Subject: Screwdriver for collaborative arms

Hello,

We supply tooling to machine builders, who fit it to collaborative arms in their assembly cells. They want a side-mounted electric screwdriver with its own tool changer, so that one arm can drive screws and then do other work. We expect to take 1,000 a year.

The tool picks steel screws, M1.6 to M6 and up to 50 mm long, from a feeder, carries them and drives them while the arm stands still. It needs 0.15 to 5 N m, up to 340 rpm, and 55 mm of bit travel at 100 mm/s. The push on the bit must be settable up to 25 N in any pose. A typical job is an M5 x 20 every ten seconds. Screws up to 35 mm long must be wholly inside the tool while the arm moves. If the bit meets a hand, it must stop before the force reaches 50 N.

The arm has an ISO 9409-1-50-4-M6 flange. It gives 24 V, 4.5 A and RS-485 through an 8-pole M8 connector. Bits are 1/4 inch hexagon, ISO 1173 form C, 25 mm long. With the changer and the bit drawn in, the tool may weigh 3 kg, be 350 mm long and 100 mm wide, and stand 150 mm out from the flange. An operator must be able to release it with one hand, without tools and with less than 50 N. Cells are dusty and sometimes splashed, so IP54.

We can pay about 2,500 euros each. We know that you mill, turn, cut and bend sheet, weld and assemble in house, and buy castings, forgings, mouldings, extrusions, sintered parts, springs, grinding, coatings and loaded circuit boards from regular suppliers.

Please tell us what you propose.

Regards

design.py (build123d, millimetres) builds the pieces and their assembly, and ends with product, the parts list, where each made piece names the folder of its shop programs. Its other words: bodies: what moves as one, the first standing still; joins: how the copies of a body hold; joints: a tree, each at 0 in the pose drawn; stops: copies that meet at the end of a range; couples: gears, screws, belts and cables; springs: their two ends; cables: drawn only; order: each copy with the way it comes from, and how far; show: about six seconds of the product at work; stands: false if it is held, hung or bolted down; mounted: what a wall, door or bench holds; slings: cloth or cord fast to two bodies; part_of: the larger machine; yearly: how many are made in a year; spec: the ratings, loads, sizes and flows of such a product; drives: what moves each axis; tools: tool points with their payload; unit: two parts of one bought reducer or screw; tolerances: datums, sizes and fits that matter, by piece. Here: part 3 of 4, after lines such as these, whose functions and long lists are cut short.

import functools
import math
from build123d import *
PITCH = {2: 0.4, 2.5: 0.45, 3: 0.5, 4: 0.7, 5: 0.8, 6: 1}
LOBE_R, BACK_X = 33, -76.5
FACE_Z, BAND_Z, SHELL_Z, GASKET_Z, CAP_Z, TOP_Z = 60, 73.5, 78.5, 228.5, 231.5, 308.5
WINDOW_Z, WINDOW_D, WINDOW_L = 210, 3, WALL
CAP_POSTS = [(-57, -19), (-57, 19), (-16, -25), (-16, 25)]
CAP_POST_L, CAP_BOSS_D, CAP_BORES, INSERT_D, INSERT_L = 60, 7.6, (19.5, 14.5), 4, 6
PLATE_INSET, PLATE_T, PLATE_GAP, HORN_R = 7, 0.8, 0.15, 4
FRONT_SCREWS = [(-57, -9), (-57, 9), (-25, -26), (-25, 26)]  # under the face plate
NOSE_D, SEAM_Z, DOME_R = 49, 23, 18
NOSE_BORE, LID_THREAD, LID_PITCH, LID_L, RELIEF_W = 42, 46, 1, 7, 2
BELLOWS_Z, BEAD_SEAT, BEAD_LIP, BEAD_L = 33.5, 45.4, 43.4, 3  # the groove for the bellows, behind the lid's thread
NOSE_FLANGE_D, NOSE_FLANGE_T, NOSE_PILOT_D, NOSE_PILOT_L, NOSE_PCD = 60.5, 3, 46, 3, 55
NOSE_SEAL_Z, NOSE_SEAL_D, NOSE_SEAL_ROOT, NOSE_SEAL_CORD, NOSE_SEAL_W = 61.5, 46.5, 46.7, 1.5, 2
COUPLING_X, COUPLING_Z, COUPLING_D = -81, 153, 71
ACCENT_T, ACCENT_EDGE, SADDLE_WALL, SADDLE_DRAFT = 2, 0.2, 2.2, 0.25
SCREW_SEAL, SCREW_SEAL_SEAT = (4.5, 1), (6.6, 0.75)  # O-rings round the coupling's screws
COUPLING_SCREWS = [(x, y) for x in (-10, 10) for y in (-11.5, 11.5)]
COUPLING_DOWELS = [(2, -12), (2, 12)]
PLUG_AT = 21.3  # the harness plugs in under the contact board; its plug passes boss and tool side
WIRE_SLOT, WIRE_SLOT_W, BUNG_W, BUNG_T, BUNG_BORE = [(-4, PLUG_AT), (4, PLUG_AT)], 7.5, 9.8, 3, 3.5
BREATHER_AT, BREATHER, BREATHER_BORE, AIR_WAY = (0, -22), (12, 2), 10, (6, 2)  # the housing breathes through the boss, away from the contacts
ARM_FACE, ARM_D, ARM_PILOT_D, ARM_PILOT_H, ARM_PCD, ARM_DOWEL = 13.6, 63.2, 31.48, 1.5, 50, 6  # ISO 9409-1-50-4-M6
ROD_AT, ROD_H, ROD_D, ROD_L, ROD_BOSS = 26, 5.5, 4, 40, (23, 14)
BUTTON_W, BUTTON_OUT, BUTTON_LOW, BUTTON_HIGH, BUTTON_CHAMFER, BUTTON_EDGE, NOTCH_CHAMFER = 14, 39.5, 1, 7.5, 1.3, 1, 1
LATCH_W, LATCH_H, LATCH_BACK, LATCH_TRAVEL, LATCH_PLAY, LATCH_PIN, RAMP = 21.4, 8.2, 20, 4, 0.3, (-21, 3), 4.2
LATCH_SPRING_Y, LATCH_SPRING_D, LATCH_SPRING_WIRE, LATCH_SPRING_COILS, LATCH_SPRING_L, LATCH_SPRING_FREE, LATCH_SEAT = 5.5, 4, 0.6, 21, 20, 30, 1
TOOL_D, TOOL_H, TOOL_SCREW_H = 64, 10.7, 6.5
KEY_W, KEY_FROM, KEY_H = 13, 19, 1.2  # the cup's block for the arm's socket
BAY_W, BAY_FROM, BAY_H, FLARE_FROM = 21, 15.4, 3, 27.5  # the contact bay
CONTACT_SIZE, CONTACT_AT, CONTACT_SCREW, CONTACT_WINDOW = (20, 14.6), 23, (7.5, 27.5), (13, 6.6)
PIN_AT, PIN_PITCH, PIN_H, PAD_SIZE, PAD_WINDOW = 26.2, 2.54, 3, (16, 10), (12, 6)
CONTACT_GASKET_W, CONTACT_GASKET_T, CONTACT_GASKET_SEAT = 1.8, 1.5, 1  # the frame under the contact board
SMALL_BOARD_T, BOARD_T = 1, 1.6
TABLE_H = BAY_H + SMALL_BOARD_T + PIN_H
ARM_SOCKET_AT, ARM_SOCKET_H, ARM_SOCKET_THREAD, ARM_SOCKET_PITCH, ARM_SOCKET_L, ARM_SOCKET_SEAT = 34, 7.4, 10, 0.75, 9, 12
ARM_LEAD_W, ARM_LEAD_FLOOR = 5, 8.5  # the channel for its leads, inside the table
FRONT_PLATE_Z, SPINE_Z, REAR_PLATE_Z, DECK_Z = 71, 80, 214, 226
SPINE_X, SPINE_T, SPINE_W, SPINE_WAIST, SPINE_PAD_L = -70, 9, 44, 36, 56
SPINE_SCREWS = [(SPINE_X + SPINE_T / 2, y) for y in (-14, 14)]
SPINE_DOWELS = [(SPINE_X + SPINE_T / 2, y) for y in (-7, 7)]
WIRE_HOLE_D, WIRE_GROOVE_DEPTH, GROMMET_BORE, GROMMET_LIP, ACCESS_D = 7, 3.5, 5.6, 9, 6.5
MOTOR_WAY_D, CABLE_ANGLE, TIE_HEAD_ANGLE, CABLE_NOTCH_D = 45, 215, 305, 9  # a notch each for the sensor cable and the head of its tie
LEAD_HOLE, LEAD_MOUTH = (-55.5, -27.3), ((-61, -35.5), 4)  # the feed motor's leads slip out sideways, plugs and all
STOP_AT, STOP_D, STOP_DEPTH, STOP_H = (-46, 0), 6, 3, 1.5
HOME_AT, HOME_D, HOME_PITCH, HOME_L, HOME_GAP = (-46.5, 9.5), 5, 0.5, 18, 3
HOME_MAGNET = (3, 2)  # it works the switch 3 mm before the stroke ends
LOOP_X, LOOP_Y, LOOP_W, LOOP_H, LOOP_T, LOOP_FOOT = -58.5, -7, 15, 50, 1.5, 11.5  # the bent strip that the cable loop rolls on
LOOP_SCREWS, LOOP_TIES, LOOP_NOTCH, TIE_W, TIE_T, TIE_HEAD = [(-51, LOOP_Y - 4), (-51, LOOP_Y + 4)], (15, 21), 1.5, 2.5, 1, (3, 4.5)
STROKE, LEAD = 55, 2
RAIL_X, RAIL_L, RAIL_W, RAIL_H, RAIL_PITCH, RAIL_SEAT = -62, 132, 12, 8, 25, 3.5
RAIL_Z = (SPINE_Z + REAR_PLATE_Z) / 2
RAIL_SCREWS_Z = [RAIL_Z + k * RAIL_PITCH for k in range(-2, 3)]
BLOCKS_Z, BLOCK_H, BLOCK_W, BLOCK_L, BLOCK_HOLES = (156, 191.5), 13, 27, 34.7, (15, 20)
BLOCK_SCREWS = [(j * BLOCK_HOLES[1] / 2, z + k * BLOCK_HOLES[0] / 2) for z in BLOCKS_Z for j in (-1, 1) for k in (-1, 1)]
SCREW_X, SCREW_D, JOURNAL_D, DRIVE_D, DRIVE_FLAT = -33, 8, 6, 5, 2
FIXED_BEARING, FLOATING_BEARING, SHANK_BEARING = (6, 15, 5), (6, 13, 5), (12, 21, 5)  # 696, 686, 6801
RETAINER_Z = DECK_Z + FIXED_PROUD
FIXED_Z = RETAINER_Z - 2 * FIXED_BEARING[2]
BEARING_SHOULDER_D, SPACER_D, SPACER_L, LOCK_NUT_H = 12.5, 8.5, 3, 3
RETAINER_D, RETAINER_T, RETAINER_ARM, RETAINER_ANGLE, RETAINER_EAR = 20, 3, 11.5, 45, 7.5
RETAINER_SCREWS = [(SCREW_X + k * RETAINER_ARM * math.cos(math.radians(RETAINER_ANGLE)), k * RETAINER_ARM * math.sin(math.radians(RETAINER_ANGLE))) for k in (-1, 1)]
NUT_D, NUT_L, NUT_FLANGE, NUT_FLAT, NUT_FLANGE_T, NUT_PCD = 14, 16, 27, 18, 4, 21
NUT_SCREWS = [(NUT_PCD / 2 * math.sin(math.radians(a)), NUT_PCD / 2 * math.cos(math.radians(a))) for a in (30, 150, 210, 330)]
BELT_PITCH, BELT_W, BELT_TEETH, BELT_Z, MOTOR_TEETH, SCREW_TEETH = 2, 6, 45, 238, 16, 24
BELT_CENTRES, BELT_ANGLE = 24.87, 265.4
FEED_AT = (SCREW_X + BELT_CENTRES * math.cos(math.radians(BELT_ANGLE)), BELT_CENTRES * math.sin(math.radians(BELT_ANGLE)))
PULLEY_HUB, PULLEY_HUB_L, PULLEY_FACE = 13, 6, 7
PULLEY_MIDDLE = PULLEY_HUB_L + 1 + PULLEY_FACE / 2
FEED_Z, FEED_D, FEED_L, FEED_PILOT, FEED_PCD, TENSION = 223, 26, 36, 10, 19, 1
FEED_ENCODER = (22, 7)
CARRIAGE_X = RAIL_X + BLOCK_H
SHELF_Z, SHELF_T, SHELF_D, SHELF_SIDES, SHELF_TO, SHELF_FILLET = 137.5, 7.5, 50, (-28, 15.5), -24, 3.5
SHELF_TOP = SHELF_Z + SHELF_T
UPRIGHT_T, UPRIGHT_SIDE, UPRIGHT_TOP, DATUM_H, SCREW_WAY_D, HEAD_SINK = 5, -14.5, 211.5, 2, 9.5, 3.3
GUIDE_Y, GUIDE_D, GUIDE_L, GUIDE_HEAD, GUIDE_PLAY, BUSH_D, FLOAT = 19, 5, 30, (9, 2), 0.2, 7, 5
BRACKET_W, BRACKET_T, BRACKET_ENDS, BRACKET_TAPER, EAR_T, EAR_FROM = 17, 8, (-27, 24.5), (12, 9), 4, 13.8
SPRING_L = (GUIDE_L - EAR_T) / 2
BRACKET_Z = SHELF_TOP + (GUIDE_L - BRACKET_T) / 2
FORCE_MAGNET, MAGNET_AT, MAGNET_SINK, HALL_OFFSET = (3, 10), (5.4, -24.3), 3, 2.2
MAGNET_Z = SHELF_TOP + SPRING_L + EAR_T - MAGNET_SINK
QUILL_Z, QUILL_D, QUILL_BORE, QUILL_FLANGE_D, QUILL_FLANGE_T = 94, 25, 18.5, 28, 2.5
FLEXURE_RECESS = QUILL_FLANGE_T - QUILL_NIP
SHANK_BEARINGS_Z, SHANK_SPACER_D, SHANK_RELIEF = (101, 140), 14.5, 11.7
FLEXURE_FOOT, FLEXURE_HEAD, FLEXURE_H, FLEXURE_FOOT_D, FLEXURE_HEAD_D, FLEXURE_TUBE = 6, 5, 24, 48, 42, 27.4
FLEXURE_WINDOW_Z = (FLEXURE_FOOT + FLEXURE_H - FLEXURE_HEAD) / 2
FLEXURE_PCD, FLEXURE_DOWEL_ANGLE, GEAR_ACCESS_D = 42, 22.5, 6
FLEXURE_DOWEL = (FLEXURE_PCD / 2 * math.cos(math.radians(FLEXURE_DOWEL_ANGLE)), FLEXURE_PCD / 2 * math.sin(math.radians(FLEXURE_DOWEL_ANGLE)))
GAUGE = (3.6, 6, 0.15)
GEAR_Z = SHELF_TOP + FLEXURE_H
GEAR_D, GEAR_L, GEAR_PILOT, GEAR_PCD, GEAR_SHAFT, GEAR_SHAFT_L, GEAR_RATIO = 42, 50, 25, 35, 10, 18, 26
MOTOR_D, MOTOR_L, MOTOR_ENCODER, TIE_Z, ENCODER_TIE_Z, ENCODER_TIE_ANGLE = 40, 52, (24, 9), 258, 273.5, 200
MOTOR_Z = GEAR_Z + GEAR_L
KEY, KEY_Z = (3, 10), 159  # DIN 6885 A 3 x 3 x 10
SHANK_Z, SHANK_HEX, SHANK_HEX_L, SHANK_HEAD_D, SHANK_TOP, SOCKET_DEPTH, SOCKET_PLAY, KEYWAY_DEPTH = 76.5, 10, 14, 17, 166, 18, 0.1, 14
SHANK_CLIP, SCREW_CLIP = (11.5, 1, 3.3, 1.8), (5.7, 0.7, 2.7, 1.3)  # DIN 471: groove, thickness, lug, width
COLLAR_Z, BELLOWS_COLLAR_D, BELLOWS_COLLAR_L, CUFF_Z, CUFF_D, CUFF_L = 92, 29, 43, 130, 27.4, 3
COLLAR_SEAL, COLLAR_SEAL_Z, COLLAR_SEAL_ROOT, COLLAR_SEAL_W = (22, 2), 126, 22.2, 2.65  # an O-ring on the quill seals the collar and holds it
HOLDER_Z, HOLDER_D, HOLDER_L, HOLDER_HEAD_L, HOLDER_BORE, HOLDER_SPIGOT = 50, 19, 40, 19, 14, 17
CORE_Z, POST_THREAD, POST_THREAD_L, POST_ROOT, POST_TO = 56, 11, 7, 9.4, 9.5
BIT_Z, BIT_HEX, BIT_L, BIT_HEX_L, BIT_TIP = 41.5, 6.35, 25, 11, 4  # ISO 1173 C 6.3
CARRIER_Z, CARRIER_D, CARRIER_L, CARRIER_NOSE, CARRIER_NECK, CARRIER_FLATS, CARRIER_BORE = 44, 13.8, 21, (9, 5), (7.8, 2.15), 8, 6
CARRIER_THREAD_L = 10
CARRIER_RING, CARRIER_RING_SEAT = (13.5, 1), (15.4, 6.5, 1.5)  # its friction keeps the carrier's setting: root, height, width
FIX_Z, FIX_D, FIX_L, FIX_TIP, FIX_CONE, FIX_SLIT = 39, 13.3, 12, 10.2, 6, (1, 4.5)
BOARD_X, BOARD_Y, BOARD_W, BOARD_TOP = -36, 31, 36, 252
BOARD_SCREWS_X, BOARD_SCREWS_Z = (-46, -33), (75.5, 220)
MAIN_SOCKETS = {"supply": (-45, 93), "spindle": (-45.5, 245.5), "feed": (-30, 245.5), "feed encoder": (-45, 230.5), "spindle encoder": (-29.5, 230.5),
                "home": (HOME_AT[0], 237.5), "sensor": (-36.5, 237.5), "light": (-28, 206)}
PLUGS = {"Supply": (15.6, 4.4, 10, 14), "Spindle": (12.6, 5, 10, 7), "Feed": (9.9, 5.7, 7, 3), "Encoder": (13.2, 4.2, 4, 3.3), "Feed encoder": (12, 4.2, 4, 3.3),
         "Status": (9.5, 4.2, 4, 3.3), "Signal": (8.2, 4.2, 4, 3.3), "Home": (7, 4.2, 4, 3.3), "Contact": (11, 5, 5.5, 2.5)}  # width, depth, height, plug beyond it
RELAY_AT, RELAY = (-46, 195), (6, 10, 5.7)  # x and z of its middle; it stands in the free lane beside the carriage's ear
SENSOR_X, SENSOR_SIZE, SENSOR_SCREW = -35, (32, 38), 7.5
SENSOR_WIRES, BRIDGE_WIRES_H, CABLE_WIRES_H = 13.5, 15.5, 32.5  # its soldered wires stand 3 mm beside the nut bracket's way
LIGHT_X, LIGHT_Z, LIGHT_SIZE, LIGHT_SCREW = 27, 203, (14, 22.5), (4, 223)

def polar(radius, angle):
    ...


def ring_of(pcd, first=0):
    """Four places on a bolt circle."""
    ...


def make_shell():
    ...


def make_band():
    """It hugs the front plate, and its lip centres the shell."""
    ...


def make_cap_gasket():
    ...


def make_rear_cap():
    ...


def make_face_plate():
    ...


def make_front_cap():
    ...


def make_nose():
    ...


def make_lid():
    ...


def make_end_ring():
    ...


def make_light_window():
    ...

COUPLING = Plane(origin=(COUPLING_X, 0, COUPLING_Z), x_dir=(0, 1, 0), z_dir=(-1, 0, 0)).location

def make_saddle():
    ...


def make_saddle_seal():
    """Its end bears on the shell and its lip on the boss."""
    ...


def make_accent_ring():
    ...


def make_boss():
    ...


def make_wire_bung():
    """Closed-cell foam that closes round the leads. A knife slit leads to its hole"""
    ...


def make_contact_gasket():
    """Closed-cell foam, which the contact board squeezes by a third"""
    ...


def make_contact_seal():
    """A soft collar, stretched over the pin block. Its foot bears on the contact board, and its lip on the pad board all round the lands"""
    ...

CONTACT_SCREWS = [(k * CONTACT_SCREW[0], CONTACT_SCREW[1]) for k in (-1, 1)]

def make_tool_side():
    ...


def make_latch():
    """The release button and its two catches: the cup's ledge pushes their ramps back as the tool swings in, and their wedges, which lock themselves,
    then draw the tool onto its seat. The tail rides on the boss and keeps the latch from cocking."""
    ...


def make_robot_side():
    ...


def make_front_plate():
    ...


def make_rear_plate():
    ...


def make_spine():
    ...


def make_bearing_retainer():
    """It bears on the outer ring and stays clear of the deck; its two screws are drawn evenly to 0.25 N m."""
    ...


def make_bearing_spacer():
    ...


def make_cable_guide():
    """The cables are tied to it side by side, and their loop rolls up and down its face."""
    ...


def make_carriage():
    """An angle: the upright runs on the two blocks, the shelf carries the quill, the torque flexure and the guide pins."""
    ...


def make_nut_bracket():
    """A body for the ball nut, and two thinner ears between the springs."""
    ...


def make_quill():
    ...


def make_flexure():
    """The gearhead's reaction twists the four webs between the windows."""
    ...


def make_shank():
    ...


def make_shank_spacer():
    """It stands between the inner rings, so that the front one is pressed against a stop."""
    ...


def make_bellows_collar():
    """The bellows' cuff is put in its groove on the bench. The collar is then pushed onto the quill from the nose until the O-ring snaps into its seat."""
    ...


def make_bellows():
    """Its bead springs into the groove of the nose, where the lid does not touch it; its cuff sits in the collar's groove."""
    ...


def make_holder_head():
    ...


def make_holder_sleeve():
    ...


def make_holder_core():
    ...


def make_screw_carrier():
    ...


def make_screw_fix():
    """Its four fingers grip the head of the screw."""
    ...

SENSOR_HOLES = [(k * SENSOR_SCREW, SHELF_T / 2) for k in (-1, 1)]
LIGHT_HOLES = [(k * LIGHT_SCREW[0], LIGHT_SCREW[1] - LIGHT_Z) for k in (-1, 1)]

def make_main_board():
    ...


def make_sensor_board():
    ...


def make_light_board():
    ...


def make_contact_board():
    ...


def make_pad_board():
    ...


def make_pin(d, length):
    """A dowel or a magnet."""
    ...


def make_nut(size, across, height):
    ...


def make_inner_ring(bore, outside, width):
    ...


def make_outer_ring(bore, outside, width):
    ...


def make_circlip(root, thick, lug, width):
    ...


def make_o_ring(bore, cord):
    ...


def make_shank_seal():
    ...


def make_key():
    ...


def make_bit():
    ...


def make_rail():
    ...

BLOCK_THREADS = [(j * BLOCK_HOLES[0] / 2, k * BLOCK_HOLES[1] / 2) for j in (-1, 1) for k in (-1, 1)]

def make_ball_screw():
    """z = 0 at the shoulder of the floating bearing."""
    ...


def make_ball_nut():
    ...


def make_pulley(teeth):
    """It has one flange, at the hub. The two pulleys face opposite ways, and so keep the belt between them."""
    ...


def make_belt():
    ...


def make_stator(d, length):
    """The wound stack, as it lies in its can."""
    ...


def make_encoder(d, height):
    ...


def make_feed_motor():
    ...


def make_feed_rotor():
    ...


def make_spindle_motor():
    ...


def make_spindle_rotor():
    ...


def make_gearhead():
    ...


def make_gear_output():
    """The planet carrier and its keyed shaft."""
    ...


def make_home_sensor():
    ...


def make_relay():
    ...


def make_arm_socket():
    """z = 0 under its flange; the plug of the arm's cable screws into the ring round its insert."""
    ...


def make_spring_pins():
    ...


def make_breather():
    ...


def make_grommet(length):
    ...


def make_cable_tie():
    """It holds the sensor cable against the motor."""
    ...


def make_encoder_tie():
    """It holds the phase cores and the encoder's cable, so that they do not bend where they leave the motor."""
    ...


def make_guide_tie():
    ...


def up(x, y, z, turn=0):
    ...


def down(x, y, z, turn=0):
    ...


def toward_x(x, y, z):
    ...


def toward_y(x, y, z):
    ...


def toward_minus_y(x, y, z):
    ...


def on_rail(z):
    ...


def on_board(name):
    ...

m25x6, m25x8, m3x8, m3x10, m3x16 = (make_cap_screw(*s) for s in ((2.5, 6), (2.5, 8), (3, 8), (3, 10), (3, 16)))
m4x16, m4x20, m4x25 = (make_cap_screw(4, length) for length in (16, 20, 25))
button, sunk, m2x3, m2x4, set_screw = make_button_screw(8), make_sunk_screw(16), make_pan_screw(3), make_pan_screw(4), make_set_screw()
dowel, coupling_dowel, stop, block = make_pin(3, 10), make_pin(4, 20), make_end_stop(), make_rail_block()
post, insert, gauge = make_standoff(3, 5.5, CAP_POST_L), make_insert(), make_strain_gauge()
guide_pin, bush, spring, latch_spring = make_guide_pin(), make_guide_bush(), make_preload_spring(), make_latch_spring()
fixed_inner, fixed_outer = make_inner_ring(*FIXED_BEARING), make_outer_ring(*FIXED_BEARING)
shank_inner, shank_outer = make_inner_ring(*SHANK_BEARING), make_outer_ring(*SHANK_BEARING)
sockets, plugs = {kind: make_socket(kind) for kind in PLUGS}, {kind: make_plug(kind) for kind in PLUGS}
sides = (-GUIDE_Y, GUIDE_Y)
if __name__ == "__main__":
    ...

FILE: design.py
    screw_seal, inner = make_o_ring(*SCREW_SEAL), COUPLING_X - SPINE_X
    contacts, harness, guide_tie = BAY_H + SMALL_BOARD_T, COUPLING * down(0, PLUG_AT, BAY_H), make_guide_tie()
    nut_z, floating_z, fixed_z = BRACKET_Z + BRACKET_T, SPINE_Z - FLOATING_BEARING[2], (FIXED_Z, FIXED_Z + FIXED_BEARING[2])
    pulleys = [up(*FEED_AT, BELT_Z - PULLEY_MIDDLE, 270), down(SCREW_X, 0, BELT_Z + PULLEY_MIDDLE)]
    feed_motor = down(*FEED_AT, FEED_Z)

    assembly = Compound(children=[
        up(0, 0, SHELL_Z) * make_shell(),  # Shell-1
        up(0, 0, BAND_Z) * make_band(),  # Band-1
        up(0, 0, GASKET_Z) * make_cap_gasket(),  # Cap gasket-1
        up(0, 0, CAP_Z) * make_rear_cap(),  # Rear cap-1
        *[up(x, y, DECK_Z + CAP_POST_L + INSERT_L) * insert for x, y in CAP_POSTS],  # Insert
        *[down(x, y, DECK_Z + CAP_POST_L) * post for x, y in CAP_POSTS],  # Cap post
        *[down(x, y, REAR_PLATE_Z) * m3x16 for x, y in CAP_POSTS],  # Cap screw
        up(0, 0, FACE_Z) * make_front_cap(),  # Front cap-1
        *[down(x, y, FACE_Z + PLATE_T + 0.12) * sunk for x, y in FRONT_SCREWS],  # Front screw
        up(0, 0, FACE_Z) * make_face_plate(),  # Face plate-1
        up(0, 0, SEAM_Z) * make_nose(),  # Nose-1
        up(0, 0, NOSE_SEAL_Z) * make_o_ring(NOSE_SEAL_D, NOSE_SEAL_CORD),  # Nose seal-1
        *[down(x, y, FRONT_PLATE_Z - NOSE_FLANGE_T) * m25x8 for x, y in ring_of(NOSE_PCD, 45)],  # Nose screw
        up(0, 0, 0) * make_lid(),  # Lid-1
        up(0, 0, 0) * make_end_ring(),  # End ring-1
        toward_x(LOBE_R - WINDOW_L, 0, WINDOW_Z) * make_light_window(),  # Light window-1
        COUPLING * make_saddle(),  # Saddle-1
        COUPLING * make_saddle_seal(),  # Saddle seal-1
        COUPLING * up(0, 0, -ACCENT_T) * make_accent_ring(),  # Accent ring-1
        COUPLING * make_boss(),  # Boss-1
        *[COUPLING * up(x, y, -15.5) * coupling_dowel for x, y in COUPLING_DOWELS],  # Coupling dowel
        *[COUPLING * up(x, y, inner + SCREW_SEAL_SEAT[1] / 2) * screw_seal for x, y in COUPLING_SCREWS],  # Screw seal
        COUPLING * up(0, 0, inner) * make_wire_bung(),  # Wire bung-1
        COUPLING * up(*BREATHER_AT, 0) * make_breather(),  # Breather-1
        COUPLING * make_tool_side(),  # Tool side-1
        *[COUPLING * up(x, y, TOOL_SCREW_H) * m4x25 for x, y in COUPLING_SCREWS],  # Coupling screw
        COUPLING * make_latch(),  # Latch-1
        COUPLING * up(LATCH_PIN[0], 0, TOOL_H - 10) * dowel,  # Latch pin-1
        *[COUPLING * Location((-LATCH_BACK - LATCH_SEAT, k * LATCH_SPRING_Y, LATCH_SPRING_D / 2 + 0.3), (0, 90, 0)) * latch_spring for k in (-1, 1)],  # Latch spring
        COUPLING * up(0, 0, BAY_H - CONTACT_GASKET_SEAT) * make_contact_gasket(),  # Contact gasket-1
        COUPLING * up(0, CONTACT_AT, BAY_H) * make_contact_board(),  # Contact board-1
        COUPLING * up(0, PIN_AT, contacts) * make_spring_pins(),  # Spring pins-1
        COUPLING * up(0, PIN_AT, contacts) * make_contact_seal(),  # Contact seal-1
        harness * sockets["Contact"],  # Contact socket-1
        harness * plugs["Contact"],  # Contact plug-1
        *[COUPLING * up(x, y, contacts) * m2x3 for x, y in CONTACT_SCREWS],  # Contact screw
        COUPLING * make_robot_side(),  # Robot side-1
        COUPLING * toward_y(ROD_AT, -ROD_L / 2, ROD_H) * make_pin(ROD_D, ROD_L),  # Cross rod-1
        COUPLING * up(0, PIN_AT - 0.5, TABLE_H) * make_pad_board(),  # Pad board-1
        COUPLING * toward_minus_y(0, -ARM_SOCKET_AT, ARM_SOCKET_H) * make_arm_socket(),  # Arm socket-1
        toward_x(SPINE_X, 0, COUPLING_Z) * make_spine(),  # Spine-1
        up(0, 0, FRONT_PLATE_Z) * make_front_plate(),  # Front plate-1
        up(0, 0, REAR_PLATE_Z) * make_rear_plate(),  # Rear plate-1
        *[up(x, y, z - 5) * dowel for z in (SPINE_Z, REAR_PLATE_Z) for x, y in SPINE_DOWELS],  # Frame dowel
        *[down(x, y, FRONT_PLATE_Z) * m4x16 for x, y in SPINE_SCREWS],  # Front plate screw
        *[up(x, y, DECK_Z) * m4x20 for x, y in SPINE_SCREWS],  # Rear plate screw
        *[place * stop for place in (up(*STOP_AT, SPINE_Z - STOP_DEPTH), down(*STOP_AT, REAR_PLATE_Z + STOP_DEPTH))],  # End stop
        on_rail(RAIL_Z) * make_rail(),  # Rail-1
        *[toward_x(RAIL_X + RAIL_SEAT, 0, z) * m3x8 for z in RAIL_SCREWS_Z],  # Rail screw
        *[on_rail(z) * block for z in BLOCKS_Z],  # Rail block
        up(SCREW_X, 0, SPINE_Z) * make_ball_screw(),  # Ball screw-1
        *[up(SCREW_X, 0, z) * fixed_inner for z in fixed_z],  # Fixed bearing inner
        *[up(SCREW_X, 0, z) * fixed_outer for z in fixed_z],  # Fixed bearing outer
        up(SCREW_X, 0, floating_z) * make_inner_ring(*FLOATING_BEARING),  # Floating bearing inner-1
        up(SCREW_X, 0, floating_z) * make_outer_ring(*FLOATING_BEARING),  # Floating bearing outer-1
        up(SCREW_X, 0, floating_z - SCREW_CLIP[1]) * make_circlip(*SCREW_CLIP),  # Screw circlip-1
        up(SCREW_X, 0, RETAINER_Z, RETAINER_ANGLE) * make_bearing_retainer(),  # Bearing retainer-1
        *[up(x, y, RETAINER_Z + RETAINER_T) * button for x, y in RETAINER_SCREWS],  # Retainer screw
        up(SCREW_X, 0, RETAINER_Z) * make_bearing_spacer(),  # Bearing spacer-1
        up(SCREW_X, 0, RETAINER_Z + SPACER_L) * make_nut(JOURNAL_D, 10, LOCK_NUT_H),  # Lock nut-1
        feed_motor * make_feed_motor(),  # Feed motor-1
        feed_motor * make_stator(FEED_D, FEED_L),  # Feed stator-1
        feed_motor * make_feed_rotor(),  # Feed rotor-1
        feed_motor * up(0, 0, FEED_L) * make_encoder(*FEED_ENCODER),  # Feed encoder-1
        *[up(FEED_AT[0] + k * FEED_PCD / 2, FEED_AT[1], DECK_Z) * m3x8 for k in (-1, 1)],  # Feed motor screw
        pulleys[0] * make_pulley(MOTOR_TEETH),  # Motor pulley-1
        pulleys[1] * make_pulley(SCREW_TEETH),  # Screw pulley-1
        *[place * Location((DRIVE_FLAT + 4, 0, PULLEY_HUB_L / 2), (0, 90, 0)) * set_screw for place in pulleys],  # Set screw
        up(SCREW_X, 0, BELT_Z, BELT_ANGLE) * make_belt(),  # Belt-1
        up(0, 0, SHELF_Z) * make_carriage(),  # Carriage-1
        *[toward_x(CARRIAGE_X + UPRIGHT_T, y, z) * button for y, z in BLOCK_SCREWS],  # Block screw
        *[up(SCREW_X, y, SHELF_TOP) * guide_pin for y in sides],  # Guide pin
        *[up(SCREW_X, y, z) * spring for z in (SHELF_TOP, SHELF_TOP + SPRING_L + EAR_T) for y in sides],  # Preload spring
        up(SCREW_X, 0, BRACKET_Z) * make_nut_bracket(),  # Nut bracket-1
        *[up(SCREW_X, y, SHELF_TOP + FLOAT) * bush for y in sides],  # Guide bush
        up(SCREW_X, 0, nut_z) * make_ball_nut(),  # Ball nut-1
        *[up(SCREW_X + x, y, nut_z + NUT_FLANGE_T) * m3x10 for x, y in NUT_SCREWS],  # Nut screw
        up(SCREW_X + MAGNET_AT[0], MAGNET_AT[1], MAGNET_Z) * make_pin(*FORCE_MAGNET),  # Force magnet-1
        up(*HOME_AT, UPRIGHT_TOP - HOME_MAGNET[1]) * make_pin(*HOME_MAGNET),  # Home magnet-1
        up(0, 0, QUILL_Z) * make_quill(),  # Quill-1
        *[up(0, 0, z) * shank_inner for z in SHANK_BEARINGS_Z],  # Shank bearing inner
        *[up(0, 0, z) * shank_outer for z in SHANK_BEARINGS_Z],  # Shank bearing outer
        up(0, 0, SHANK_Z) * make_shank(),  # Shank-1
        up(0, 0, SHANK_BEARINGS_Z[0] - SHANK_CLIP[1]) * make_circlip(*SHANK_CLIP),  # Shank circlip-1
        up(0, 0, SHANK_BEARINGS_Z[0] + SHANK_BEARING[2]) * make_shank_spacer(),  # Shank spacer-1
        up(0, 0, QUILL_Z) * make_shank_seal(),  # Shank seal-1
        up(0, 0, COLLAR_SEAL_Z) * make_o_ring(*COLLAR_SEAL),  # Collar seal-1
        up(0, 0, COLLAR_Z) * make_bellows_collar(),  # Bellows collar-1
        up(0, 0, BELLOWS_Z) * make_bellows(),  # Bellows-1
        up(0, 0, SHELF_TOP) * make_flexure(),  # Flexure-1
        up(*FLEXURE_DOWEL, SHELF_TOP - 6) * dowel,  # Flexure dowel-1
        *[down(x, y, SHELF_Z + HEAD_SINK) * m3x10 for x, y in ring_of(FLEXURE_PCD)],  # Flexure screw
        *[up(0, 0, SHELF_TOP + FLEXURE_WINDOW_Z - GAUGE[1] / 2, a) * gauge for a in range(45, 360, 90)],  # Strain gauge
        up(0, 0, GEAR_Z) * make_gearhead(),  # Gearhead-1
        *[down(x, y, GEAR_Z - FLEXURE_HEAD) * m3x10 for x, y in ring_of(GEAR_PCD, 45)],  # Gearhead screw
        up(0, 0, GEAR_Z) * make_gear_output(),  # Gear output-1
        up(GEAR_SHAFT / 2 - 1.8, 0, KEY_Z) * make_key(),  # Key-1
        up(0, 0, MOTOR_Z) * make_spindle_motor(),  # Spindle motor-1
        up(0, 0, MOTOR_Z) * make_stator(MOTOR_D, MOTOR_L),  # Spindle stator-1
        up(0, 0, MOTOR_Z) * make_spindle_rotor(),  # Spindle rotor-1
        up(0, 0, MOTOR_Z + MOTOR_L) * make_encoder(*MOTOR_ENCODER),  # Spindle encoder-1
        up(0, 0, TIE_Z, CABLE_ANGLE) * make_cable_tie(),  # Cable tie-1
        up(0, 0, ENCODER_TIE_Z, ENCODER_TIE_ANGLE) * make_encoder_tie(),  # Encoder tie-1
        up(0, 0, HOLDER_Z) * make_holder_head(),  # Holder head-1
        up(0, 0, HOLDER_Z + HOLDER_HEAD_L) * make_holder_sleeve(),  # Holder sleeve-1
        up(0, 0, CORE_Z) * make_holder_core(),  # Holder core-1
        up(0, 0, BIT_Z + BIT_L) * make_pin(BIT_HEX, SHANK_Z - BIT_Z - BIT_L),  # Holder magnet-1
        up(0, 0, HOLDER_Z + CARRIER_RING_SEAT[1] + CARRIER_RING_SEAT[2] / 2) * make_o_ring(*CARRIER_RING),  # Carrier ring-1
        up(0, 0, BIT_Z) * make_bit(),  # Bit-1
        up(0, 0, CARRIER_Z) * make_screw_carrier(),  # Screw carrier-1
        up(0, 0, FIX_Z) * make_screw_fix(),  # Screw fix-1
        toward_minus_y(BOARD_X, BOARD_Y + BOARD_T, FRONT_PLATE_Z) * make_main_board(),  # Main board-1
        *[toward_y(x, BOARD_Y + BOARD_T, z) * m25x6 for x in BOARD_SCREWS_X for z in BOARD_SCREWS_Z],  # Board screw
        on_board("supply") * sockets["Supply"],  # Supply socket-1
        on_board("supply") * plugs["Supply"],  # Supply plug-1
        on_board("spindle") * sockets["Spindle"],  # Spindle socket-1
        on_board("spindle") * plugs["Spindle"],  # Spindle plug-1
        on_board("feed") * sockets["Feed"],  # Feed socket-1
        on_board("feed") * plugs["Feed"],  # Feed plug-1
        on_board("feed encoder") * sockets["Feed encoder"],  # Feed encoder socket-1
        on_board("feed encoder") * plugs["Feed encoder"],  # Feed encoder plug-1
        on_board("spindle encoder") * sockets["Encoder"],  # Encoder socket-1
        on_board("spindle encoder") * plugs["Encoder"],  # Encoder plug-1
        on_board("home") * sockets["Home"],  # Home socket-1
        on_board("home") * plugs["Home"],  # Home plug-1
        on_board("sensor") * sockets["Signal"],  # Signal socket-1
        on_board("sensor") * plugs["Signal"],  # Signal plug-1
        on_board("light") * sockets["Status"],  # Status socket-1
        on_board("light") * plugs["Status"],  # Status plug-1
        toward_minus_y(RELAY_AT[0], BOARD_Y, RELAY_AT[1]) * make_relay(),  # Relay-1
        toward_minus_y(SENSOR_X, SHELF_SIDES[0], SHELF_Z) * make_sensor_board(),  # Sensor board-1
        *[toward_minus_y(SENSOR_X + x, SHELF_SIDES[0] - BOARD_T, SHELF_Z + y) * m25x6 for x, y in SENSOR_HOLES],  # Sensor screw
        toward_x(LIGHT_X, 0, LIGHT_Z) * make_light_board(),  # Light board-1
        *[toward_x(LIGHT_X + SMALL_BOARD_T, x, LIGHT_Z + y) * m2x4 for x, y in LIGHT_HOLES],  # Light screw
        up(*HOME_AT, UPRIGHT_TOP + HOME_GAP) * make_home_sensor(),  # Home sensor-1
        up(*HOME_AT, DECK_Z) * make_nut(HOME_D, 8, 2.5),  # Sensor nut-1
        up(*LEAD_HOLE, DECK_Z) * make_grommet(DECK_Z - REAR_PLATE_Z),  # Plate grommet-1
        up(0, 0, DECK_Z) * make_cable_guide(),  # Cable guide-1
        *[up(x, y, DECK_Z + LOOP_T) * button for x, y in LOOP_SCREWS],  # Guide screw
        *[up(LOOP_X, LOOP_Y, DECK_Z + z - TIE_W / 2) * guide_tie for z in LOOP_TIES],  # Guide tie
    ])

# ---------------------------------------------------------------- Product
def made(folder, material, finish, **more):
    return {"folder": folder, "material": material, "finish": finish, **more}


def bought(name, material, finish, grams, **more):
    return {"bought": name, "material": material, "finish": finish, "grams": grams, **more}


def thread(d, start, end, male=False, pitch=None):
    return {"male": male, "d": d, "pitch": pitch or PITCH[d], "from": list(start), "to": list(end)}


def axial(d, start, end, male=False, pitch=None, at=((0, 0),)):
    """Threads that run along z."""
    return [thread(d, (x, y, start), (x, y, end), male, pitch) for x, y in at]


def copies(**counts):
    return [f"{name.replace('_', ' ')}-{k + 1}" for name, count in counts.items() for k in range(count)]


def put(names, way=None, travel=40, **more):
    return {"put": [names] if isinstance(names, str) else names, **({"from": way, "travel": travel} if way else {}), **more}


def group(name, way, travel, *steps, **more):
    return [{"group": name, "steps": list(steps)}, put("@" + name, way, travel, **more)]


def wire(d, colour, *points):
    return {"d": d, "finish": f"{colour} rubber", "through": [[body, list(at), list(way)] for body, at, way in points]}


PX, NX, PY, NY, PZ, NZ = [1, 0, 0], [-1, 0, 0], [0, 1, 0], [0, -1, 0], [0, 0, 1], [0, 0, -1]
AL, AL7075, SILVER, BLACK = "aluminium 6061-T6", "aluminium 7075-T6", "anodised aluminium", "black plastic"
SPINDLE_UNIT = "brushless motor 24 V 100 W, 9500 rpm, 0.27 N m for seconds, with planetary gearbox 42 mm 26:1, magnetic encoder and winding thermistor"
FEED_UNIT = "brushless motor 26 mm 24 V 20 W, 0.025 N m, with magnetic encoder"
BALL_SCREW = "ball screw and nut 8 x 2, thread 136.3 long, 1.3 kN"
SPINDLE_DRIVE = copies(Gearhead=1, Gear_output=1, Spindle_motor=1, Spindle_stator=1, Spindle_rotor=1, Spindle_encoder=1)
FEED_DRIVE = copies(Feed_motor=1, Feed_stator=1, Feed_rotor=1, Feed_encoder=1)
SOCKETS = copies(Supply_socket=1, Spindle_socket=1, Feed_socket=1, Feed_encoder_socket=1, Encoder_socket=1, Home_socket=1, Signal_socket=1, Status_socket=1)
PLUG_OF = {socket: socket.replace("socket", "plug") for socket in SOCKETS}


def plug_end(name, kind, across=0):
    """Where the leads leave a plug on the main board."""
    x, z = MAIN_SOCKETS[name]
    return x + across, BOARD_Y - sum(PLUGS[kind][2:]), z


def in_coupling(x, y, z):
    return COUPLING_X - z, x, COUPLING_Z - y


def arm_lead(d, colour, across, level, pole):
    """From the back of the arm's socket along the channel to the pad board."""
    run = (ARM_LEAD_FLOOR + ARM_FACE) / 2 + level
    return wire(d, colour, ("frame", in_coupling(across, ARM_SOCKET_L - ARM_SOCKET_AT, ARM_LEAD_FLOOR + 1.2 + level), NZ),
                ("frame", in_coupling(across, -KEY_FROM, run), NZ), ("frame", in_coupling(across, KEY_FROM, run), NZ),
                ("frame", in_coupling(pole, PIN_AT, TABLE_H + SMALL_BOARD_T + d / 2), (0.3, pole / 4, -1)))


def supply_lead(d, colour, row, across, along):
    """From the contact plug through the bung, along the spine's groove and round its edge to the supply plug. row: its place among the four."""
    (x, z), level, lane = MAIN_SOCKETS["supply"], COUPLING_Z - PLUG_AT, SPINE_X + WIRE_GROOVE_DEPTH / 2
    end = (x + 3 * row, BOARD_Y - 2.2, z + PLUGS["Supply"][2] / 2 + PLUGS["Supply"][3])
    return wire(d, colour, ("frame", in_coupling(2 * row, PLUG_AT, BAY_H - sum(PLUGS["Contact"][2:])), PX),
                ("frame", (SPINE_X - BUNG_T / 2, WIRE_SLOT[1][0] + across, level + along), (1, 0.5, 0)), ("frame", (lane, 11, level + 1.6 * row), PY),
                ("frame", (lane, SPINE_W / 2 - 2, level + 1.6 * row), PY), ("frame", (-62, 26, level + 1.6 * row - 6), (1, 0.4, -1)),
                ("frame", (end[0] - 5, 27.5, end[2] + 1.2 * row + 6.5), (1, 0, -0.6)), ("frame", end, NZ))


def carriage_loop(d, colour, start, lane, tied, *end):
    """From a plug to its lane on the cable guide, and on in a rolling loop under the rear cap to its tie on the carriage."""
    foot, top = (LOOP_X + d / 2, LOOP_Y + lane), ENCODER_TIE_Z + TIE_W
    across = (tied[0] - foot[0], tied[1] - foot[1], 0)
    return wire(d, colour, ("frame", start, NY), ("frame", (foot[0] + 6, foot[1] + 7, DECK_Z + 7), (-0.6, -0.8, 0)),
                *[("frame", (*foot, z), PZ) for z in (DECK_Z + LOOP_TIES[0] - 1, top)],
                ("frame", ((foot[0] + tied[0]) / 2, (foot[1] + tied[1]) / 2, top + math.hypot(*across) / 2), across),
                ("carriage", (*tied, top), NZ), *[("carriage", at, way) for at, way in end])


def motor_lead(d, colour, start, lane, angle):
    tied = polar((MOTOR_ENCODER[0] + d) / 2, ENCODER_TIE_ANGLE + angle)
    return carriage_loop(d, colour, start, lane, tied, ((*tied, MOTOR_Z + MOTOR_L), NZ))


def sensor_wires(height, d):
    """Where a cable ends on the sensor board."""
    return SENSOR_X + SENSOR_WIRES, SHELF_SIDES[0] - BOARD_T - d / 2 - 0.1, SHELF_Z + height


SENSOR_CABLE = polar(MOTOR_D / 2 + 1, CABLE_ANGLE)


product = {
    "name": "Side-mounted robot screwdriver with tool changer",
    "yearly": 1000,
    "part_of": "collaborative robot arm",
    "stands": False,
    "mounted": ["Robot side-1"],
    "pieces": {
        "Shell": made("shell", "aluminium 6063-T6", SILVER),
        "Band": made("band", "rubber NBR", "black rubber"),
        "Cap gasket": made("cap_gasket", "rubber NBR", "#3f4447 rubber"),
        "Rear cap": made("rear_cap", "PC-ABS", "#4b5053 plastic"),
        "Front cap": made("front_cap", AL, SILVER),
        "Face plate": made("face_plate", "aluminium 5052-H32", SILVER),
        "Nose": made("nose", AL, SILVER, threads=axial(LID_THREAD, 0, LID_L, pitch=LID_PITCH)),
        "Lid": made("lid", AL, SILVER, threads=axial(LID_THREAD, SEAM_Z + RELIEF_W, SEAM_Z + LID_L, True, LID_PITCH)),
        "End ring": made("end_ring", "acetal (POM)", BLACK),
        "Light window": made("light_window", "acrylic", "clear"),
        "Saddle": made("saddle", "PC-ABS", BLACK),
        "Saddle seal": made("saddle_seal", "rubber NBR", "black rubber"),
        "Accent ring": made("accent_ring", "aluminium 5052-H32", "#2b86c0 anodised aluminium"),
        "Boss": made("boss", AL, "aluminium"),
        "Wire bung": made("wire_bung", "foam", "black rubber"),
        "Contact gasket": made("contact_gasket", "foam", "black rubber"),
        "Contact seal": made("contact_seal", "silicone", "black rubber"),
        "Tool side": made("tool_side", AL7075, SILVER),
        "Latch": made("latch", "stainless steel 316", "stainless steel"),
        "Latch spring": made("latch_spring", "stainless steel 304", "stainless steel"),
        "Robot side": made("robot_side", AL7075, SILVER),
        "Spine": made("spine", AL, "aluminium"),
        "Front plate": made("front_plate", AL, "aluminium"),
        "Rear plate": made("rear_plate", AL, "aluminium"),
        "Bearing retainer": made("bearing_retainer", "stainless steel 304", "stainless steel"),
        "Bearing spacer": made("bearing_spacer", "stainless steel 303", "stainless steel"),
        "Cable guide": made("cable_guide", "aluminium 5052-H32", "aluminium"),
        "Carriage": made("carriage", AL, "aluminium"),
        "Nut bracket": made("nut_bracket", AL, "aluminium"),
        "Guide bush": made("guide_bush", "phosphor bronze", "bronze"),
        "Preload spring": made("preload_spring", "spring steel", "steel"),

        "Quill": made("quill", AL, "aluminium"),
        "Flexure": made("flexure", AL7075, "aluminium"),
        "Shank": made("shank", "alloy steel 42CrMo4", "blackened steel"),
        "Shank spacer": made("shank_spacer", AL, "aluminium"),
        "Bellows collar": made("bellows_collar", "acetal (POM)", "#d8c9a3 plastic"),
        "Bellows": made("bellows", "silicone", "black rubber"),
        "Holder head": made("holder_head", "stainless steel 303", "stainless steel"),  # austenitic, so as not to short the magnet; it carries no torque
        "Holder sleeve": made("holder_sleeve", "brass C360", "brass"),
        "Holder core": made("holder_core", "stainless steel 303", "stainless steel", threads=axial(POST_THREAD, 0, POST_THREAD_L, True, 1)),
        "Screw carrier": made("screw_carrier", "stainless steel 303", "stainless steel", threads=axial(POST_THREAD, CARRIER_L, CARRIER_L - CARRIER_THREAD_L, pitch=1)),
        "Screw fix": made("screw_fix", "TPE", "black rubber"),
        "Main board": made("main_board", "FR4", "green plastic"),
        "Sensor board": made("sensor_board", "FR4", "green plastic"),
        "Light board": made("light_board", "FR4", "green plastic"),
        "Contact board": made("contact_board", "FR4", "green plastic"),
        "Pad board": made("pad_board", "FR4", "green plastic"),
        **{name: {"bought": size} for name, size in {
            "Insert": "INSERT M3x6", "Cap screw": "ISO4762 M3x16", "Front screw": "ISO10642 M4x16", "Nose seal": "ORING 46.5x1.5", "Nose screw": "ISO4762 M2.5x8",
            "Coupling dowel": "ISO2338 4x20", "Coupling screw": "ISO4762 M4x25", "Latch pin": "ISO2338 3x10", "Contact screw": "ISO7045 M2x3",
            "Frame dowel": "ISO2338 3x10", "Front plate screw": "ISO4762 M4x16", "Rear plate screw": "ISO4762 M4x20", "Rail screw": "ISO4762 M3x8",
            "Fixed bearing inner": "BEARING 696", "Fixed bearing outer": "BEARING 696", "Floating bearing inner": "BEARING 686", "Floating bearing outer": "BEARING 686",
            "Retainer screw": "ISO7380 M3x8", "Lock nut": "ISO4035 M6x0.75", "Feed motor screw": "ISO4762 M3x8", "Set screw": "ISO4026 M3x4",
            "Block screw": "ISO7380 M3x8", "Nut screw": "ISO4762 M3x10", "Force magnet": "MAGNET 3x10", "Home magnet": "MAGNET 3x2", "Shank bearing inner": "BEARING 6801",
            "Shank bearing outer": "BEARING 6801", "Flexure dowel": "ISO2338 3x10", "Flexure screw": "ISO4762 M3x10", "Gearhead screw": "ISO4762 M3x10",
            "Holder magnet": "MAGNET 6.35x10", "Carrier ring": "ORING 13.5x1", "Screw seal": "ORING 4.5x1", "Board screw": "ISO4762 M2.5x6", "Sensor screw": "ISO4762 M2.5x6",
            "Light screw": "ISO7045 M2x4", "Sensor nut": "ISO4035 M5x0.5", "Guide screw": "ISO7380 M3x8", "Collar seal": "ORING 22x2"}.items()},
        "Cross rod": bought("hardened dowel pin 4 m6 x 40, steel, ISO 8734", "hardened steel, 60 HRC", "ground steel", 3.9),
        "Cap post": bought("male-female hexagon standoff M3 x 60 + 6, 5.5 across flats, aluminium", "aluminium", "aluminium", 4.2,
                           threads=axial(3, -0.75, -6, True) + axial(3, CAP_POST_L, CAP_POST_L - 8)),
        "Guide pin": bought("low-head shoulder screw 5 x 30, M4, head 9 x 2", "alloy steel 10.9", "blackened steel", 6, threads=axial(4, -2, -7, True)),
        "Screw circlip": bought("shaft circlip DIN 471 6 x 0.7, groove 5.7 x 0.8", "spring steel", "blackened steel", 0.1, flexible=True),
        "Shank circlip": bought("shaft circlip DIN 471 12 x 1, groove 11.5 x 1.1", "spring steel", "blackened steel", 0.5, flexible=True),
        "Shank seal": bought("low-friction rotary shaft seal 12 x 21 x 4, one lip, no spring, NBR", "rubber NBR", "black rubber", 1.5),
        "Key": bought("round-ended key 3 x 3 x 10, DIN 6885", "steel C45", "bright steel", 0.7),
        "End stop": bought("polyurethane push-in bumper 6 x 4.5", "rubber", "black rubber", 0.1),
        "Rail": bought("profile rail miniature 12, 132 long", "bearing steel", "ground steel", 86),
        "Rail block": bought("ball carriage for miniature profile rail 12, standard, 2.84 kN", "bearing steel", "ground steel", 34, threads=axial(3, BLOCK_H, BLOCK_H - 3.5, at=BLOCK_THREADS)),
        "Ball screw": bought(BALL_SCREW, "bearing steel", "bright steel", 62, threads=axial(JOURNAL_D, RETAINER_Z - SPINE_Z, RETAINER_Z - SPINE_Z + SPACER_L + LOCK_NUT_H + 1, True, 0.75)),
        "Ball nut": bought(BALL_SCREW, "bearing steel", "grey steel", 19),
        **{name: bought(f"timing pulley GT2, {teeth} teeth, 6 mm belt, bore 5, one flange", "aluminium 6061", "aluminium", grams,
                        threads=[thread(3, (DRIVE_D / 2, 0, PULLEY_HUB_L / 2), (PULLEY_HUB / 2, 0, PULLEY_HUB_L / 2))])
           for name, teeth, grams in (("Motor pulley", MOTOR_TEETH, 3), ("Screw pulley", SCREW_TEETH, 5))},
        "Belt": bought("timing belt round-tooth 2 mm, 6 wide, endless, 90 long, 45 teeth", "rubber", "black rubber", 0.7, flexible=True),
        "Feed motor": bought(FEED_UNIT, "steel", "blackened steel", 34, threads=axial(3, 0, 5.5, at=((-FEED_PCD / 2, 0), (FEED_PCD / 2, 0)))),
        "Feed stator": bought(FEED_UNIT, "electrical steel and copper", "copper", 42),
        "Feed rotor": bought(FEED_UNIT, "steel", "steel", 24),
        "Feed encoder": bought(FEED_UNIT, "PA6", BLACK, 5),
        "Gearhead": bought(SPINDLE_UNIT, "steel", "steel", 190, threads=axial(3, 0, 8, at=ring_of(GEAR_PCD, 45))),
        "Gear output": bought(SPINDLE_UNIT, "steel", "steel", 130),
        "Spindle motor": bought(SPINDLE_UNIT, "aluminium", "black paint", 60),
        "Spindle stator": bought(SPINDLE_UNIT, "electrical steel and copper", "copper", 170),
        "Spindle rotor": bought(SPINDLE_UNIT, "steel", "steel", 90),
        "Spindle encoder": bought(SPINDLE_UNIT, "PA6", BLACK, 8),
        "Bit": bought("hexagon insert bit 4 mm, ISO 1173 C 6.3 x 25", "hardened tool steel S2", "grey steel", 4.6),
        "Strain gauge": bought("foil shear strain gauge 350 ohm", "polyimide", "#b5732a plastic", 0.01),
        "Home sensor": bought("Hall-effect proximity sensor M5 x 0.5, either pole, 6 mT, 24 V 10 mA, PNP", "stainless steel", "stainless steel", 2.5, threads=axial(HOME_D, 0, HOME_L, True, HOME_PITCH)),
        "Spring pins": bought("spring contact block 2 x 3, 2.54 pitch, 3 A a pin", "brass and LCP", "gold", 0.3),
        "Relay": bought("signal relay 10 x 6, 5 V coil, two changeover contacts, 5 A", "copper and LCP", BLACK, 0.8),
        "Arm socket": bought("M8 A-coded panel socket, 8 poles, 1.5 A each (three for each side of the supply), M10 x 0.75, sealed, with potted leads", "brass", "nickel", 4,
                             threads=axial(ARM_SOCKET_THREAD, 0, -ARM_SOCKET_L, True, ARM_SOCKET_PITCH)),
        "Breather": bought("press-in vent disc 12 x 2, sintered polyethylene, water-repellent, 50 um pores", "HDPE", "white plastic", 0.12),
        "Plate grommet": bought("rubber sleeve grommet 7 x 12", "rubber", "black rubber", 0.25),
        "Cable tie": bought("cable tie 2.5 x 160, nylon, 80 N", "pa66", BLACK, 0.4, flexible=True),
        **{name: bought("cable tie 2.5 x 100, nylon, 80 N", "pa66", BLACK, 0.25, flexible=True) for name in ("Encoder tie", "Guide tie")},
        **{f"{kind} {half}": bought(f"{name} {half}", "PA6", colour, grams) for half in ("socket", "plug") for kind, name, colour, grams in (
            ("Supply", "Micro-Fit 3.0, 4 poles, 8 A, keyed", BLACK, 1), ("Spindle", "Micro-Fit+ 3.0, 3 poles, 13 A, keyed", BLACK, 0.8),
            ("Contact", "Micro-Lock Plus 2.0, 4 poles, 4.7 A, keyed", BLACK, 0.3),
            ("Feed", "JST XH, 3 poles, 3 A, keyed", "white plastic", 0.3), ("Encoder", "JST GH, 8 poles, 1 A, keyed", "white plastic", 0.2),
            ("Feed encoder", "JST GH, 7 poles, 1 A, keyed", "white plastic", 0.19), ("Status", "JST GH, 5 poles, 1 A, keyed", "white plastic", 0.16),
            ("Signal", "JST GH, 4 poles, 1 A, keyed", "white plastic", 0.15), ("Home", "JST GH, 3 poles, 1 A, keyed", "white plastic", 0.14))},
    },
    # The two faces that nip the quill's flange
    "tolerances": {name: {"features": [{"at": [(GEAR_PILOT + QUILL_FLANGE_D) / 4, 0, z], "place": band}]}
                   for name, z, band in (("Quill", SHELF_TOP + QUILL_FLANGE_T - QUILL_Z, 0.02), ("Flexure", FLEXURE_RECESS, 0.01))},
    "bodies": {
        "frame": ["Spine-1"],
        "carriage": copies(Carriage=1, Rail_block=2, Block_screw=8, Guide_pin=2, Preload_spring=4, Quill=1, Shank_bearing_outer=2, Bellows_collar=1, Flexure=1,
                           Flexure_dowel=1, Flexure_screw=4, Strain_gauge=4, Gearhead=1, Gearhead_screw=4, Spindle_motor=1, Spindle_stator=1, Spindle_encoder=1,
                           Cable_tie=1, Encoder_tie=1, Sensor_board=1, Sensor_screw=2, Shank_seal=1, Collar_seal=1, Home_magnet=1),
        "nut": copies(Nut_bracket=1, Guide_bush=2, Ball_nut=1, Nut_screw=4, Force_magnet=1),
        "ball screw": [*copies(Ball_screw=1, Fixed_bearing_inner=2, Floating_bearing_inner=1, Screw_circlip=1, Bearing_spacer=1, Lock_nut=1, Screw_pulley=1), "Set screw-2"],
        "feed rotor": copies(Feed_rotor=1, Motor_pulley=1, Set_screw=1),
        "spindle": copies(Shank=1, Shank_bearing_inner=2, Shank_spacer=1, Shank_circlip=1, Gear_output=1, Key=1, Holder_head=1, Holder_sleeve=1, Holder_core=1, Holder_magnet=1,
                          Carrier_ring=1, Bit=1, Screw_carrier=1, Screw_fix=1),
        "spindle rotor": ["Spindle rotor-1"],
        "latch": ["Latch-1"],
    },
    # Inner bearing rings are tight on k5 journals, which are drawn at their nominal size
    # The face plate is bonded with a transfer film, which peels off warm for a repair
    # Every screw, set screw and nut is locked with a medium-strength threadlocker
    "joins": [
        *[[a, "Rear cap-1", "press"] for a in copies(Insert=4)], ["Face plate-1", "Front cap-1", "glue"], ["Light window-1", "Shell-1", "glue"],
        ["End ring-1", "Lid-1", "snap"], *[[a, "Boss-1", "press"] for a in copies(Coupling_dowel=2)], ["Latch pin-1", "Tool side-1", "press"], ["Wire bung-1", "Boss-1", "press"],
        ["Breather-1", "Boss-1", "press"], ["Contact seal-1", "Spring pins-1", "press"],
        ["Spring pins-1", "Contact board-1", "solder"], ["Cross rod-1", "Robot side-1", "press"], ["Pad board-1", "Robot side-1", "glue"],
        ["Contact socket-1", "Contact board-1", "solder"], ["Contact plug-1", "Contact socket-1", "press"], *[[a, "Spine-1", "press"] for a in copies(Frame_dowel=4)],
        ["Plate grommet-1", "Rear plate-1", "press"], ["End stop-1", "Front plate-1", "press"], ["End stop-2", "Rear plate-1", "press"], ["Floating bearing inner-1", "Ball screw-1", "press"],
        *[[a, "Nut bracket-1", "press"] for a in copies(Guide_bush=2)], ["Force magnet-1", "Nut bracket-1", "glue"], ["Home magnet-1", "Carriage-1", "glue"],
        *[[a, "Shank-1", "press"] for a in copies(Shank_bearing_inner=2)], ["Bellows collar-1", "Collar seal-1", "snap"], ["Flexure dowel-1", "Carriage-1", "press"],
        *[[a, "Flexure-1", "glue"] for a in copies(Strain_gauge=4)], ["Shank seal-1", "Quill-1", "press"],
        ["Cable tie-1", "Spindle motor-1", "tie"], ["Encoder tie-1", "Spindle encoder-1", "tie"], *[[a, "Cable guide-1", "tie"] for a in copies(Guide_tie=2)],
        ["Holder sleeve-1", "Holder head-1", "press"], ["Holder core-1", "Holder head-1", "press"], ["Holder magnet-1", "Holder core-1", "glue"],
        ["Holder magnet-1", "Shank-1", "magnet"], ["Holder magnet-1", "Bit-1", "magnet"], ["Screw fix-1", "Screw carrier-1", "snap"],
        *[[a, "Main board-1", "solder"] for a in [*SOCKETS, "Relay-1"]], *[[plug, socket, "press"] for socket, plug in PLUG_OF.items()],
    ],
    "joints": [
        {"name": "feed", "type": "slide", "on": "frame", "moves": "carriage", "at": [RAIL_X + BLOCK_H, 0, sum(BLOCKS_Z) / 2], "axis": NZ, "range": [0, STROKE]},
        {"name": "preload", "type": "slide", "on": "carriage", "moves": "nut", "at": [SCREW_X, GUIDE_Y, BRACKET_Z], "axis": NZ, "range": [-FLOAT, FLOAT]},
        {"name": "ball screw", "type": "hinge", "on": "frame", "moves": "ball screw", "at": [SCREW_X, 0, FIXED_Z], "axis": PZ},
        {"name": "feed rotor", "type": "hinge", "on": "frame", "moves": "feed rotor", "at": [*FEED_AT, FEED_Z], "axis": PZ},
        {"name": "spindle", "type": "hinge", "on": "carriage", "moves": "spindle", "at": [0, 0, SHANK_BEARINGS_Z[1]], "axis": NZ},
        {"name": "spindle rotor", "type": "hinge", "on": "carriage", "moves": "spindle rotor", "at": [0, 0, MOTOR_Z], "axis": NZ},
        {"name": "release", "type": "slide", "on": "frame", "moves": "latch", "at": [COUPLING_X - BUTTON_HIGH / 2, LATCH_PIN[0], COUPLING_Z], "axis": PY, "range": [0, LATCH_TRAVEL]},
    ],
    # The controller ends the feed; the two rubber end stops lie 1 mm beyond its stroke, and nothing else meets until they are crushed flat.
    "stops": [
        {"joint": "preload", "at": FLOAT, "between": ["Guide bush-1", "Carriage-1"]}, {"joint": "preload", "at": -FLOAT, "between": ["Guide bush-1", "Guide pin-1"]},
        {"joint": "release", "at": 0, "between": ["Latch-1", "Robot side-1"]}, {"joint": "release", "at": LATCH_TRAVEL, "between": ["Latch-1", "Latch pin-1"]},
    ],
    "couples": [
        {"follows": "ball screw", "drive": "feed", "ratio": 360 / LEAD, "between": ["Ball screw-1", "Ball nut-1"], "unit": True},
        {"follows": "feed rotor", "drive": "ball screw", "between": ["Motor pulley-1", "Screw pulley-1"], "belt": "Belt-1"},
        {"follows": "spindle rotor", "drive": "spindle", "ratio": GEAR_RATIO, "between": ["Spindle rotor-1", "Gear output-1"], "unit": True},
    ],
    "drives": [
        {"joint": "feed", "by": ["Feed stator-1", "Feed rotor-1"], "rated": 90, "peak": 180, "speed": 100},
        {"joint": "spindle", "by": ["Spindle stator-1", "Spindle rotor-1"], "rated": 5, "peak": 5.5, "speed": 340 * 6},  # rated for the second that tightening lasts
    ],
    "tools": [{"on": "Bit-1", "at": [0, 0, BIT_Z], "payload_kg": 0.015}],  # one M6 x 50 screw
    "springs": [
        *[{"copy": f"Preload spring-{2 * row + k + 1}", "from": [low, [SCREW_X, y, z]], "to": [high, [SCREW_X, y, z + SPRING_L]]}
          for row, (low, high, z) in enumerate((("carriage", "nut", SHELF_TOP), ("nut", "carriage", SHELF_TOP + SPRING_L + EAR_T))) for k, y in enumerate((-GUIDE_Y, GUIDE_Y))],
        *[{"copy": f"Latch spring-{k + 1}", "from": ["latch", [x, y, z]], "to": ["frame", [x, y + LATCH_SPRING_L, z]]}
          for k, z in enumerate((COUPLING_Z + LATCH_SPRING_Y, COUPLING_Z - LATCH_SPRING_Y)) for x, y in [(COUPLING_X - LATCH_SPRING_D / 2 - 0.3, -LATCH_BACK - LATCH_SEAT)]],
    ],
    "slings": [["Bellows-1", "frame", "carriage"]],
    # Supply: 24 V, 4.5 A and RS-485 from the arm's tool connector: M8 socket, four leads, pad board, spring pins (two for each supply pole), contact board,
    # and a four-lead harness with a plug at each end. The outside cable belongs to the arm.
    # Every plug and land of that way has the poles in one order: 24 V (red), bus A (white), bus B (blue), 0 V (black).
    # Rails on the main board: 24 V behind a 5 A fuse, a suppressor and a soft-start switch (40 ms late, 1.3 A), with 660 uF of hybrid capacitors for 7 A of
    # ripple; 5 V, 0.5 A from a step-down converter; 3.3 V, 0.2 A from a regulator.
    # Spindle motor: three half bridges, limited to 13 A by shunts in two phases; 5 N m takes 11.5 A peak for a second, and 2 A from the supply.
    # Its phases are three high-flex cores. Its encoder, Hall and thermistor lines: 5 V, encoder cable beside them. The loop's radius is 9 diameters or more.
    # Feed motor: one three-phase driver, 2 A peak; phase cable through the rear plate. Its encoder and Hall lines: 5 V, encoder cable beside it.
    # The controller holds a relay open on the 5 V rail; without power its two contacts close and short the feed motor's three phases.
    # All ten Hall and encoder lines are pulled up, divided to 3.2 V and filtered before the controller.
    # All six PWM lines are pulled down, so both motors are braked while the controller is in reset or boots.
    # Torque bridge and force sensor: sensor board on the carriage, 3.3 V, shielded four-core cable through the loop to two filtered analogue inputs.
    # A trimmer balances the bridge. An accelerometer takes the carriage's weight out of the force signal in any pose, and a second trimmer sets the trip.
    # The maker sets and lacquers both before the shell goes on; the user is not meant to reach them.
    # Home sensor: 24 V, three-core lead to an input. Status light: three outputs, four-core lead.
    # No two plugs on the main board are alike. Poles of the small ones: home 3, sensor board 4, status light 5 (one empty), feed encoder 7, spindle encoder 8.
    # Stop: at 36 N on the bit, or if the force signal is lost, a window comparator with fixed limits clears a latch. That shorts the phases of both motors, which
    # brakes the feed within 0.5 mm (44 N), until the controller arms it anew. As a second channel the controller watches the force and the feed's current.
    # Above 20 mm/s of feed the controller itself trips at 10 N. It runs the last 5 mm to screw and hole at 20 mm/s.
    # The arm's stop cuts the 24 V. No holding brake and no fan: the controller pauses when the winding is at 80 C.
    # The 0 V is bonded to the frame at the main board's screws, and so to shank and coupling; the band is a dissipative compound that drains the shell.
    "cables": [
        arm_lead(1.6, "red", -1.2, -0.9, -3), arm_lead(1.1, "white", -1.2, 0.9, -1), arm_lead(1.1, "blue", 1.2, 0.9, 1), arm_lead(1.6, "black", 1.2, -0.9, 3),
        supply_lead(1.6, "red", -1.5, -0.7, -0.7), supply_lead(1.1, "white", -0.5, 0.7, -0.7), supply_lead(1.1, "blue", 0.5, -0.7, 0.7), supply_lead(1.6, "black", 1.5, 0.7, 0.7),
        *[motor_lead(1.8, "black", plug_end("spindle", "Spindle", 3 * k), 1.9 * k - 0.7, 5.5 - 8.5 * k) for k in (-1, 0, 1)],
        motor_lead(2.5, "grey", plug_end("spindle encoder", "Encoder"), 3.7, -14),
        carriage_loop(2, "grey", plug_end("sensor", "Signal"), -4.7, SENSOR_CABLE, ((*SENSOR_CABLE, TIE_Z), NZ), ((*polar(GEAR_D / 2 + 1.2, CABLE_ANGLE), MOTOR_Z + 2), NZ),
                      ((*polar(GEAR_D / 2 + 1.2, CABLE_ANGLE), 205), NZ), ((-19.5, -20, 191), (0, -0.7, -0.7)), ((-20.5, -30.3, 179), (0, -0.3, -0.9)),
                      (sensor_wires(CABLE_WIRES_H, 2), NZ)),
        wire(1, "white", *[("carriage", (14.4 * math.cos(a), 14.4 * math.sin(a), 157.5), (-math.sin(a), math.cos(a), 0)) for a in map(math.radians, range(-45, 226, 45))],
             ("carriage", (-11, -22, 156), (-0.2, -1, 0)), ("carriage", (-16, -30.2, 154), (-1, -0.2, 0)), ("carriage", sensor_wires(BRIDGE_WIRES_H, 1), NX)),
        wire(2.5, "black", ("frame", (-47, -30.5, 190), (-1, 0, 0.3)), ("frame", (-54.7, -28.4, REAR_PLATE_Z - 8), PZ), ("frame", (-54.7, -28.4, DECK_Z), PZ),
             ("frame", (-47, -16, 236), (0.3, 1, 0)), ("frame", (-43.5, 6, 238), (0.3, 1, 0.2)), ("frame", plug_end("feed", "Feed"), PY)),
        wire(2.5, "grey", ("frame", (-46, -25, 183), (-1, 0, 0.3)), ("frame", (-56.3, -26.2, REAR_PLATE_Z - 8), PZ), ("frame", (-56.3, -26.2, DECK_Z), PZ),
             ("frame", (-47, -14, 232.5), (0.3, 1, 0)), ("frame", (-42, 9, 233), PY), ("frame", plug_end("feed encoder", "Feed encoder"), PY)),
        wire(2, "black", ("frame", (*HOME_AT, UPRIGHT_TOP + HOME_GAP + HOME_L), PZ), ("frame", plug_end("home", "Home"), PY)),
        wire(1.6, "grey", ("frame", plug_end("light", "Status"), NY), ("frame", (-21, 18.5, 206), (1, 0.2, 0)), ("frame", (0, 25.5, 206), PX), ("frame", (17, 17.5, 206), (1, -1.2, 0)),
             ("frame", (LIGHT_X, 3, 206), (1, -1.5, 0))),
    ],
    "order": [
        put("Spine-1"), put(["Frame dowel-1", "Frame dowel-2"], NZ), put(["Frame dowel-3", "Frame dowel-4"], PZ),
        put("Rail-1", PX), put(copies(Rail_screw=5), PX), put("Rail block-1", PZ, 90), put("Rail block-2", PZ, 60),
        put("Carriage-1", PX), put(copies(Block_screw=8), PX, 90), put("Flexure dowel-1", PZ, 90), put("Home magnet-1", PZ),
        *group("spindle", PZ, 150, put("Shank-1"), put(["Shank bearing inner-2", "Shank bearing outer-2"], NZ, 80), put("Shank spacer-1", NZ, 80), put("Quill-1", NZ, 80),
               put(["Shank bearing inner-1", "Shank bearing outer-1"], NZ), put("Shank circlip-1", NZ), put("Shank seal-1", NZ)),
        put("Collar seal-1", NZ, 80),
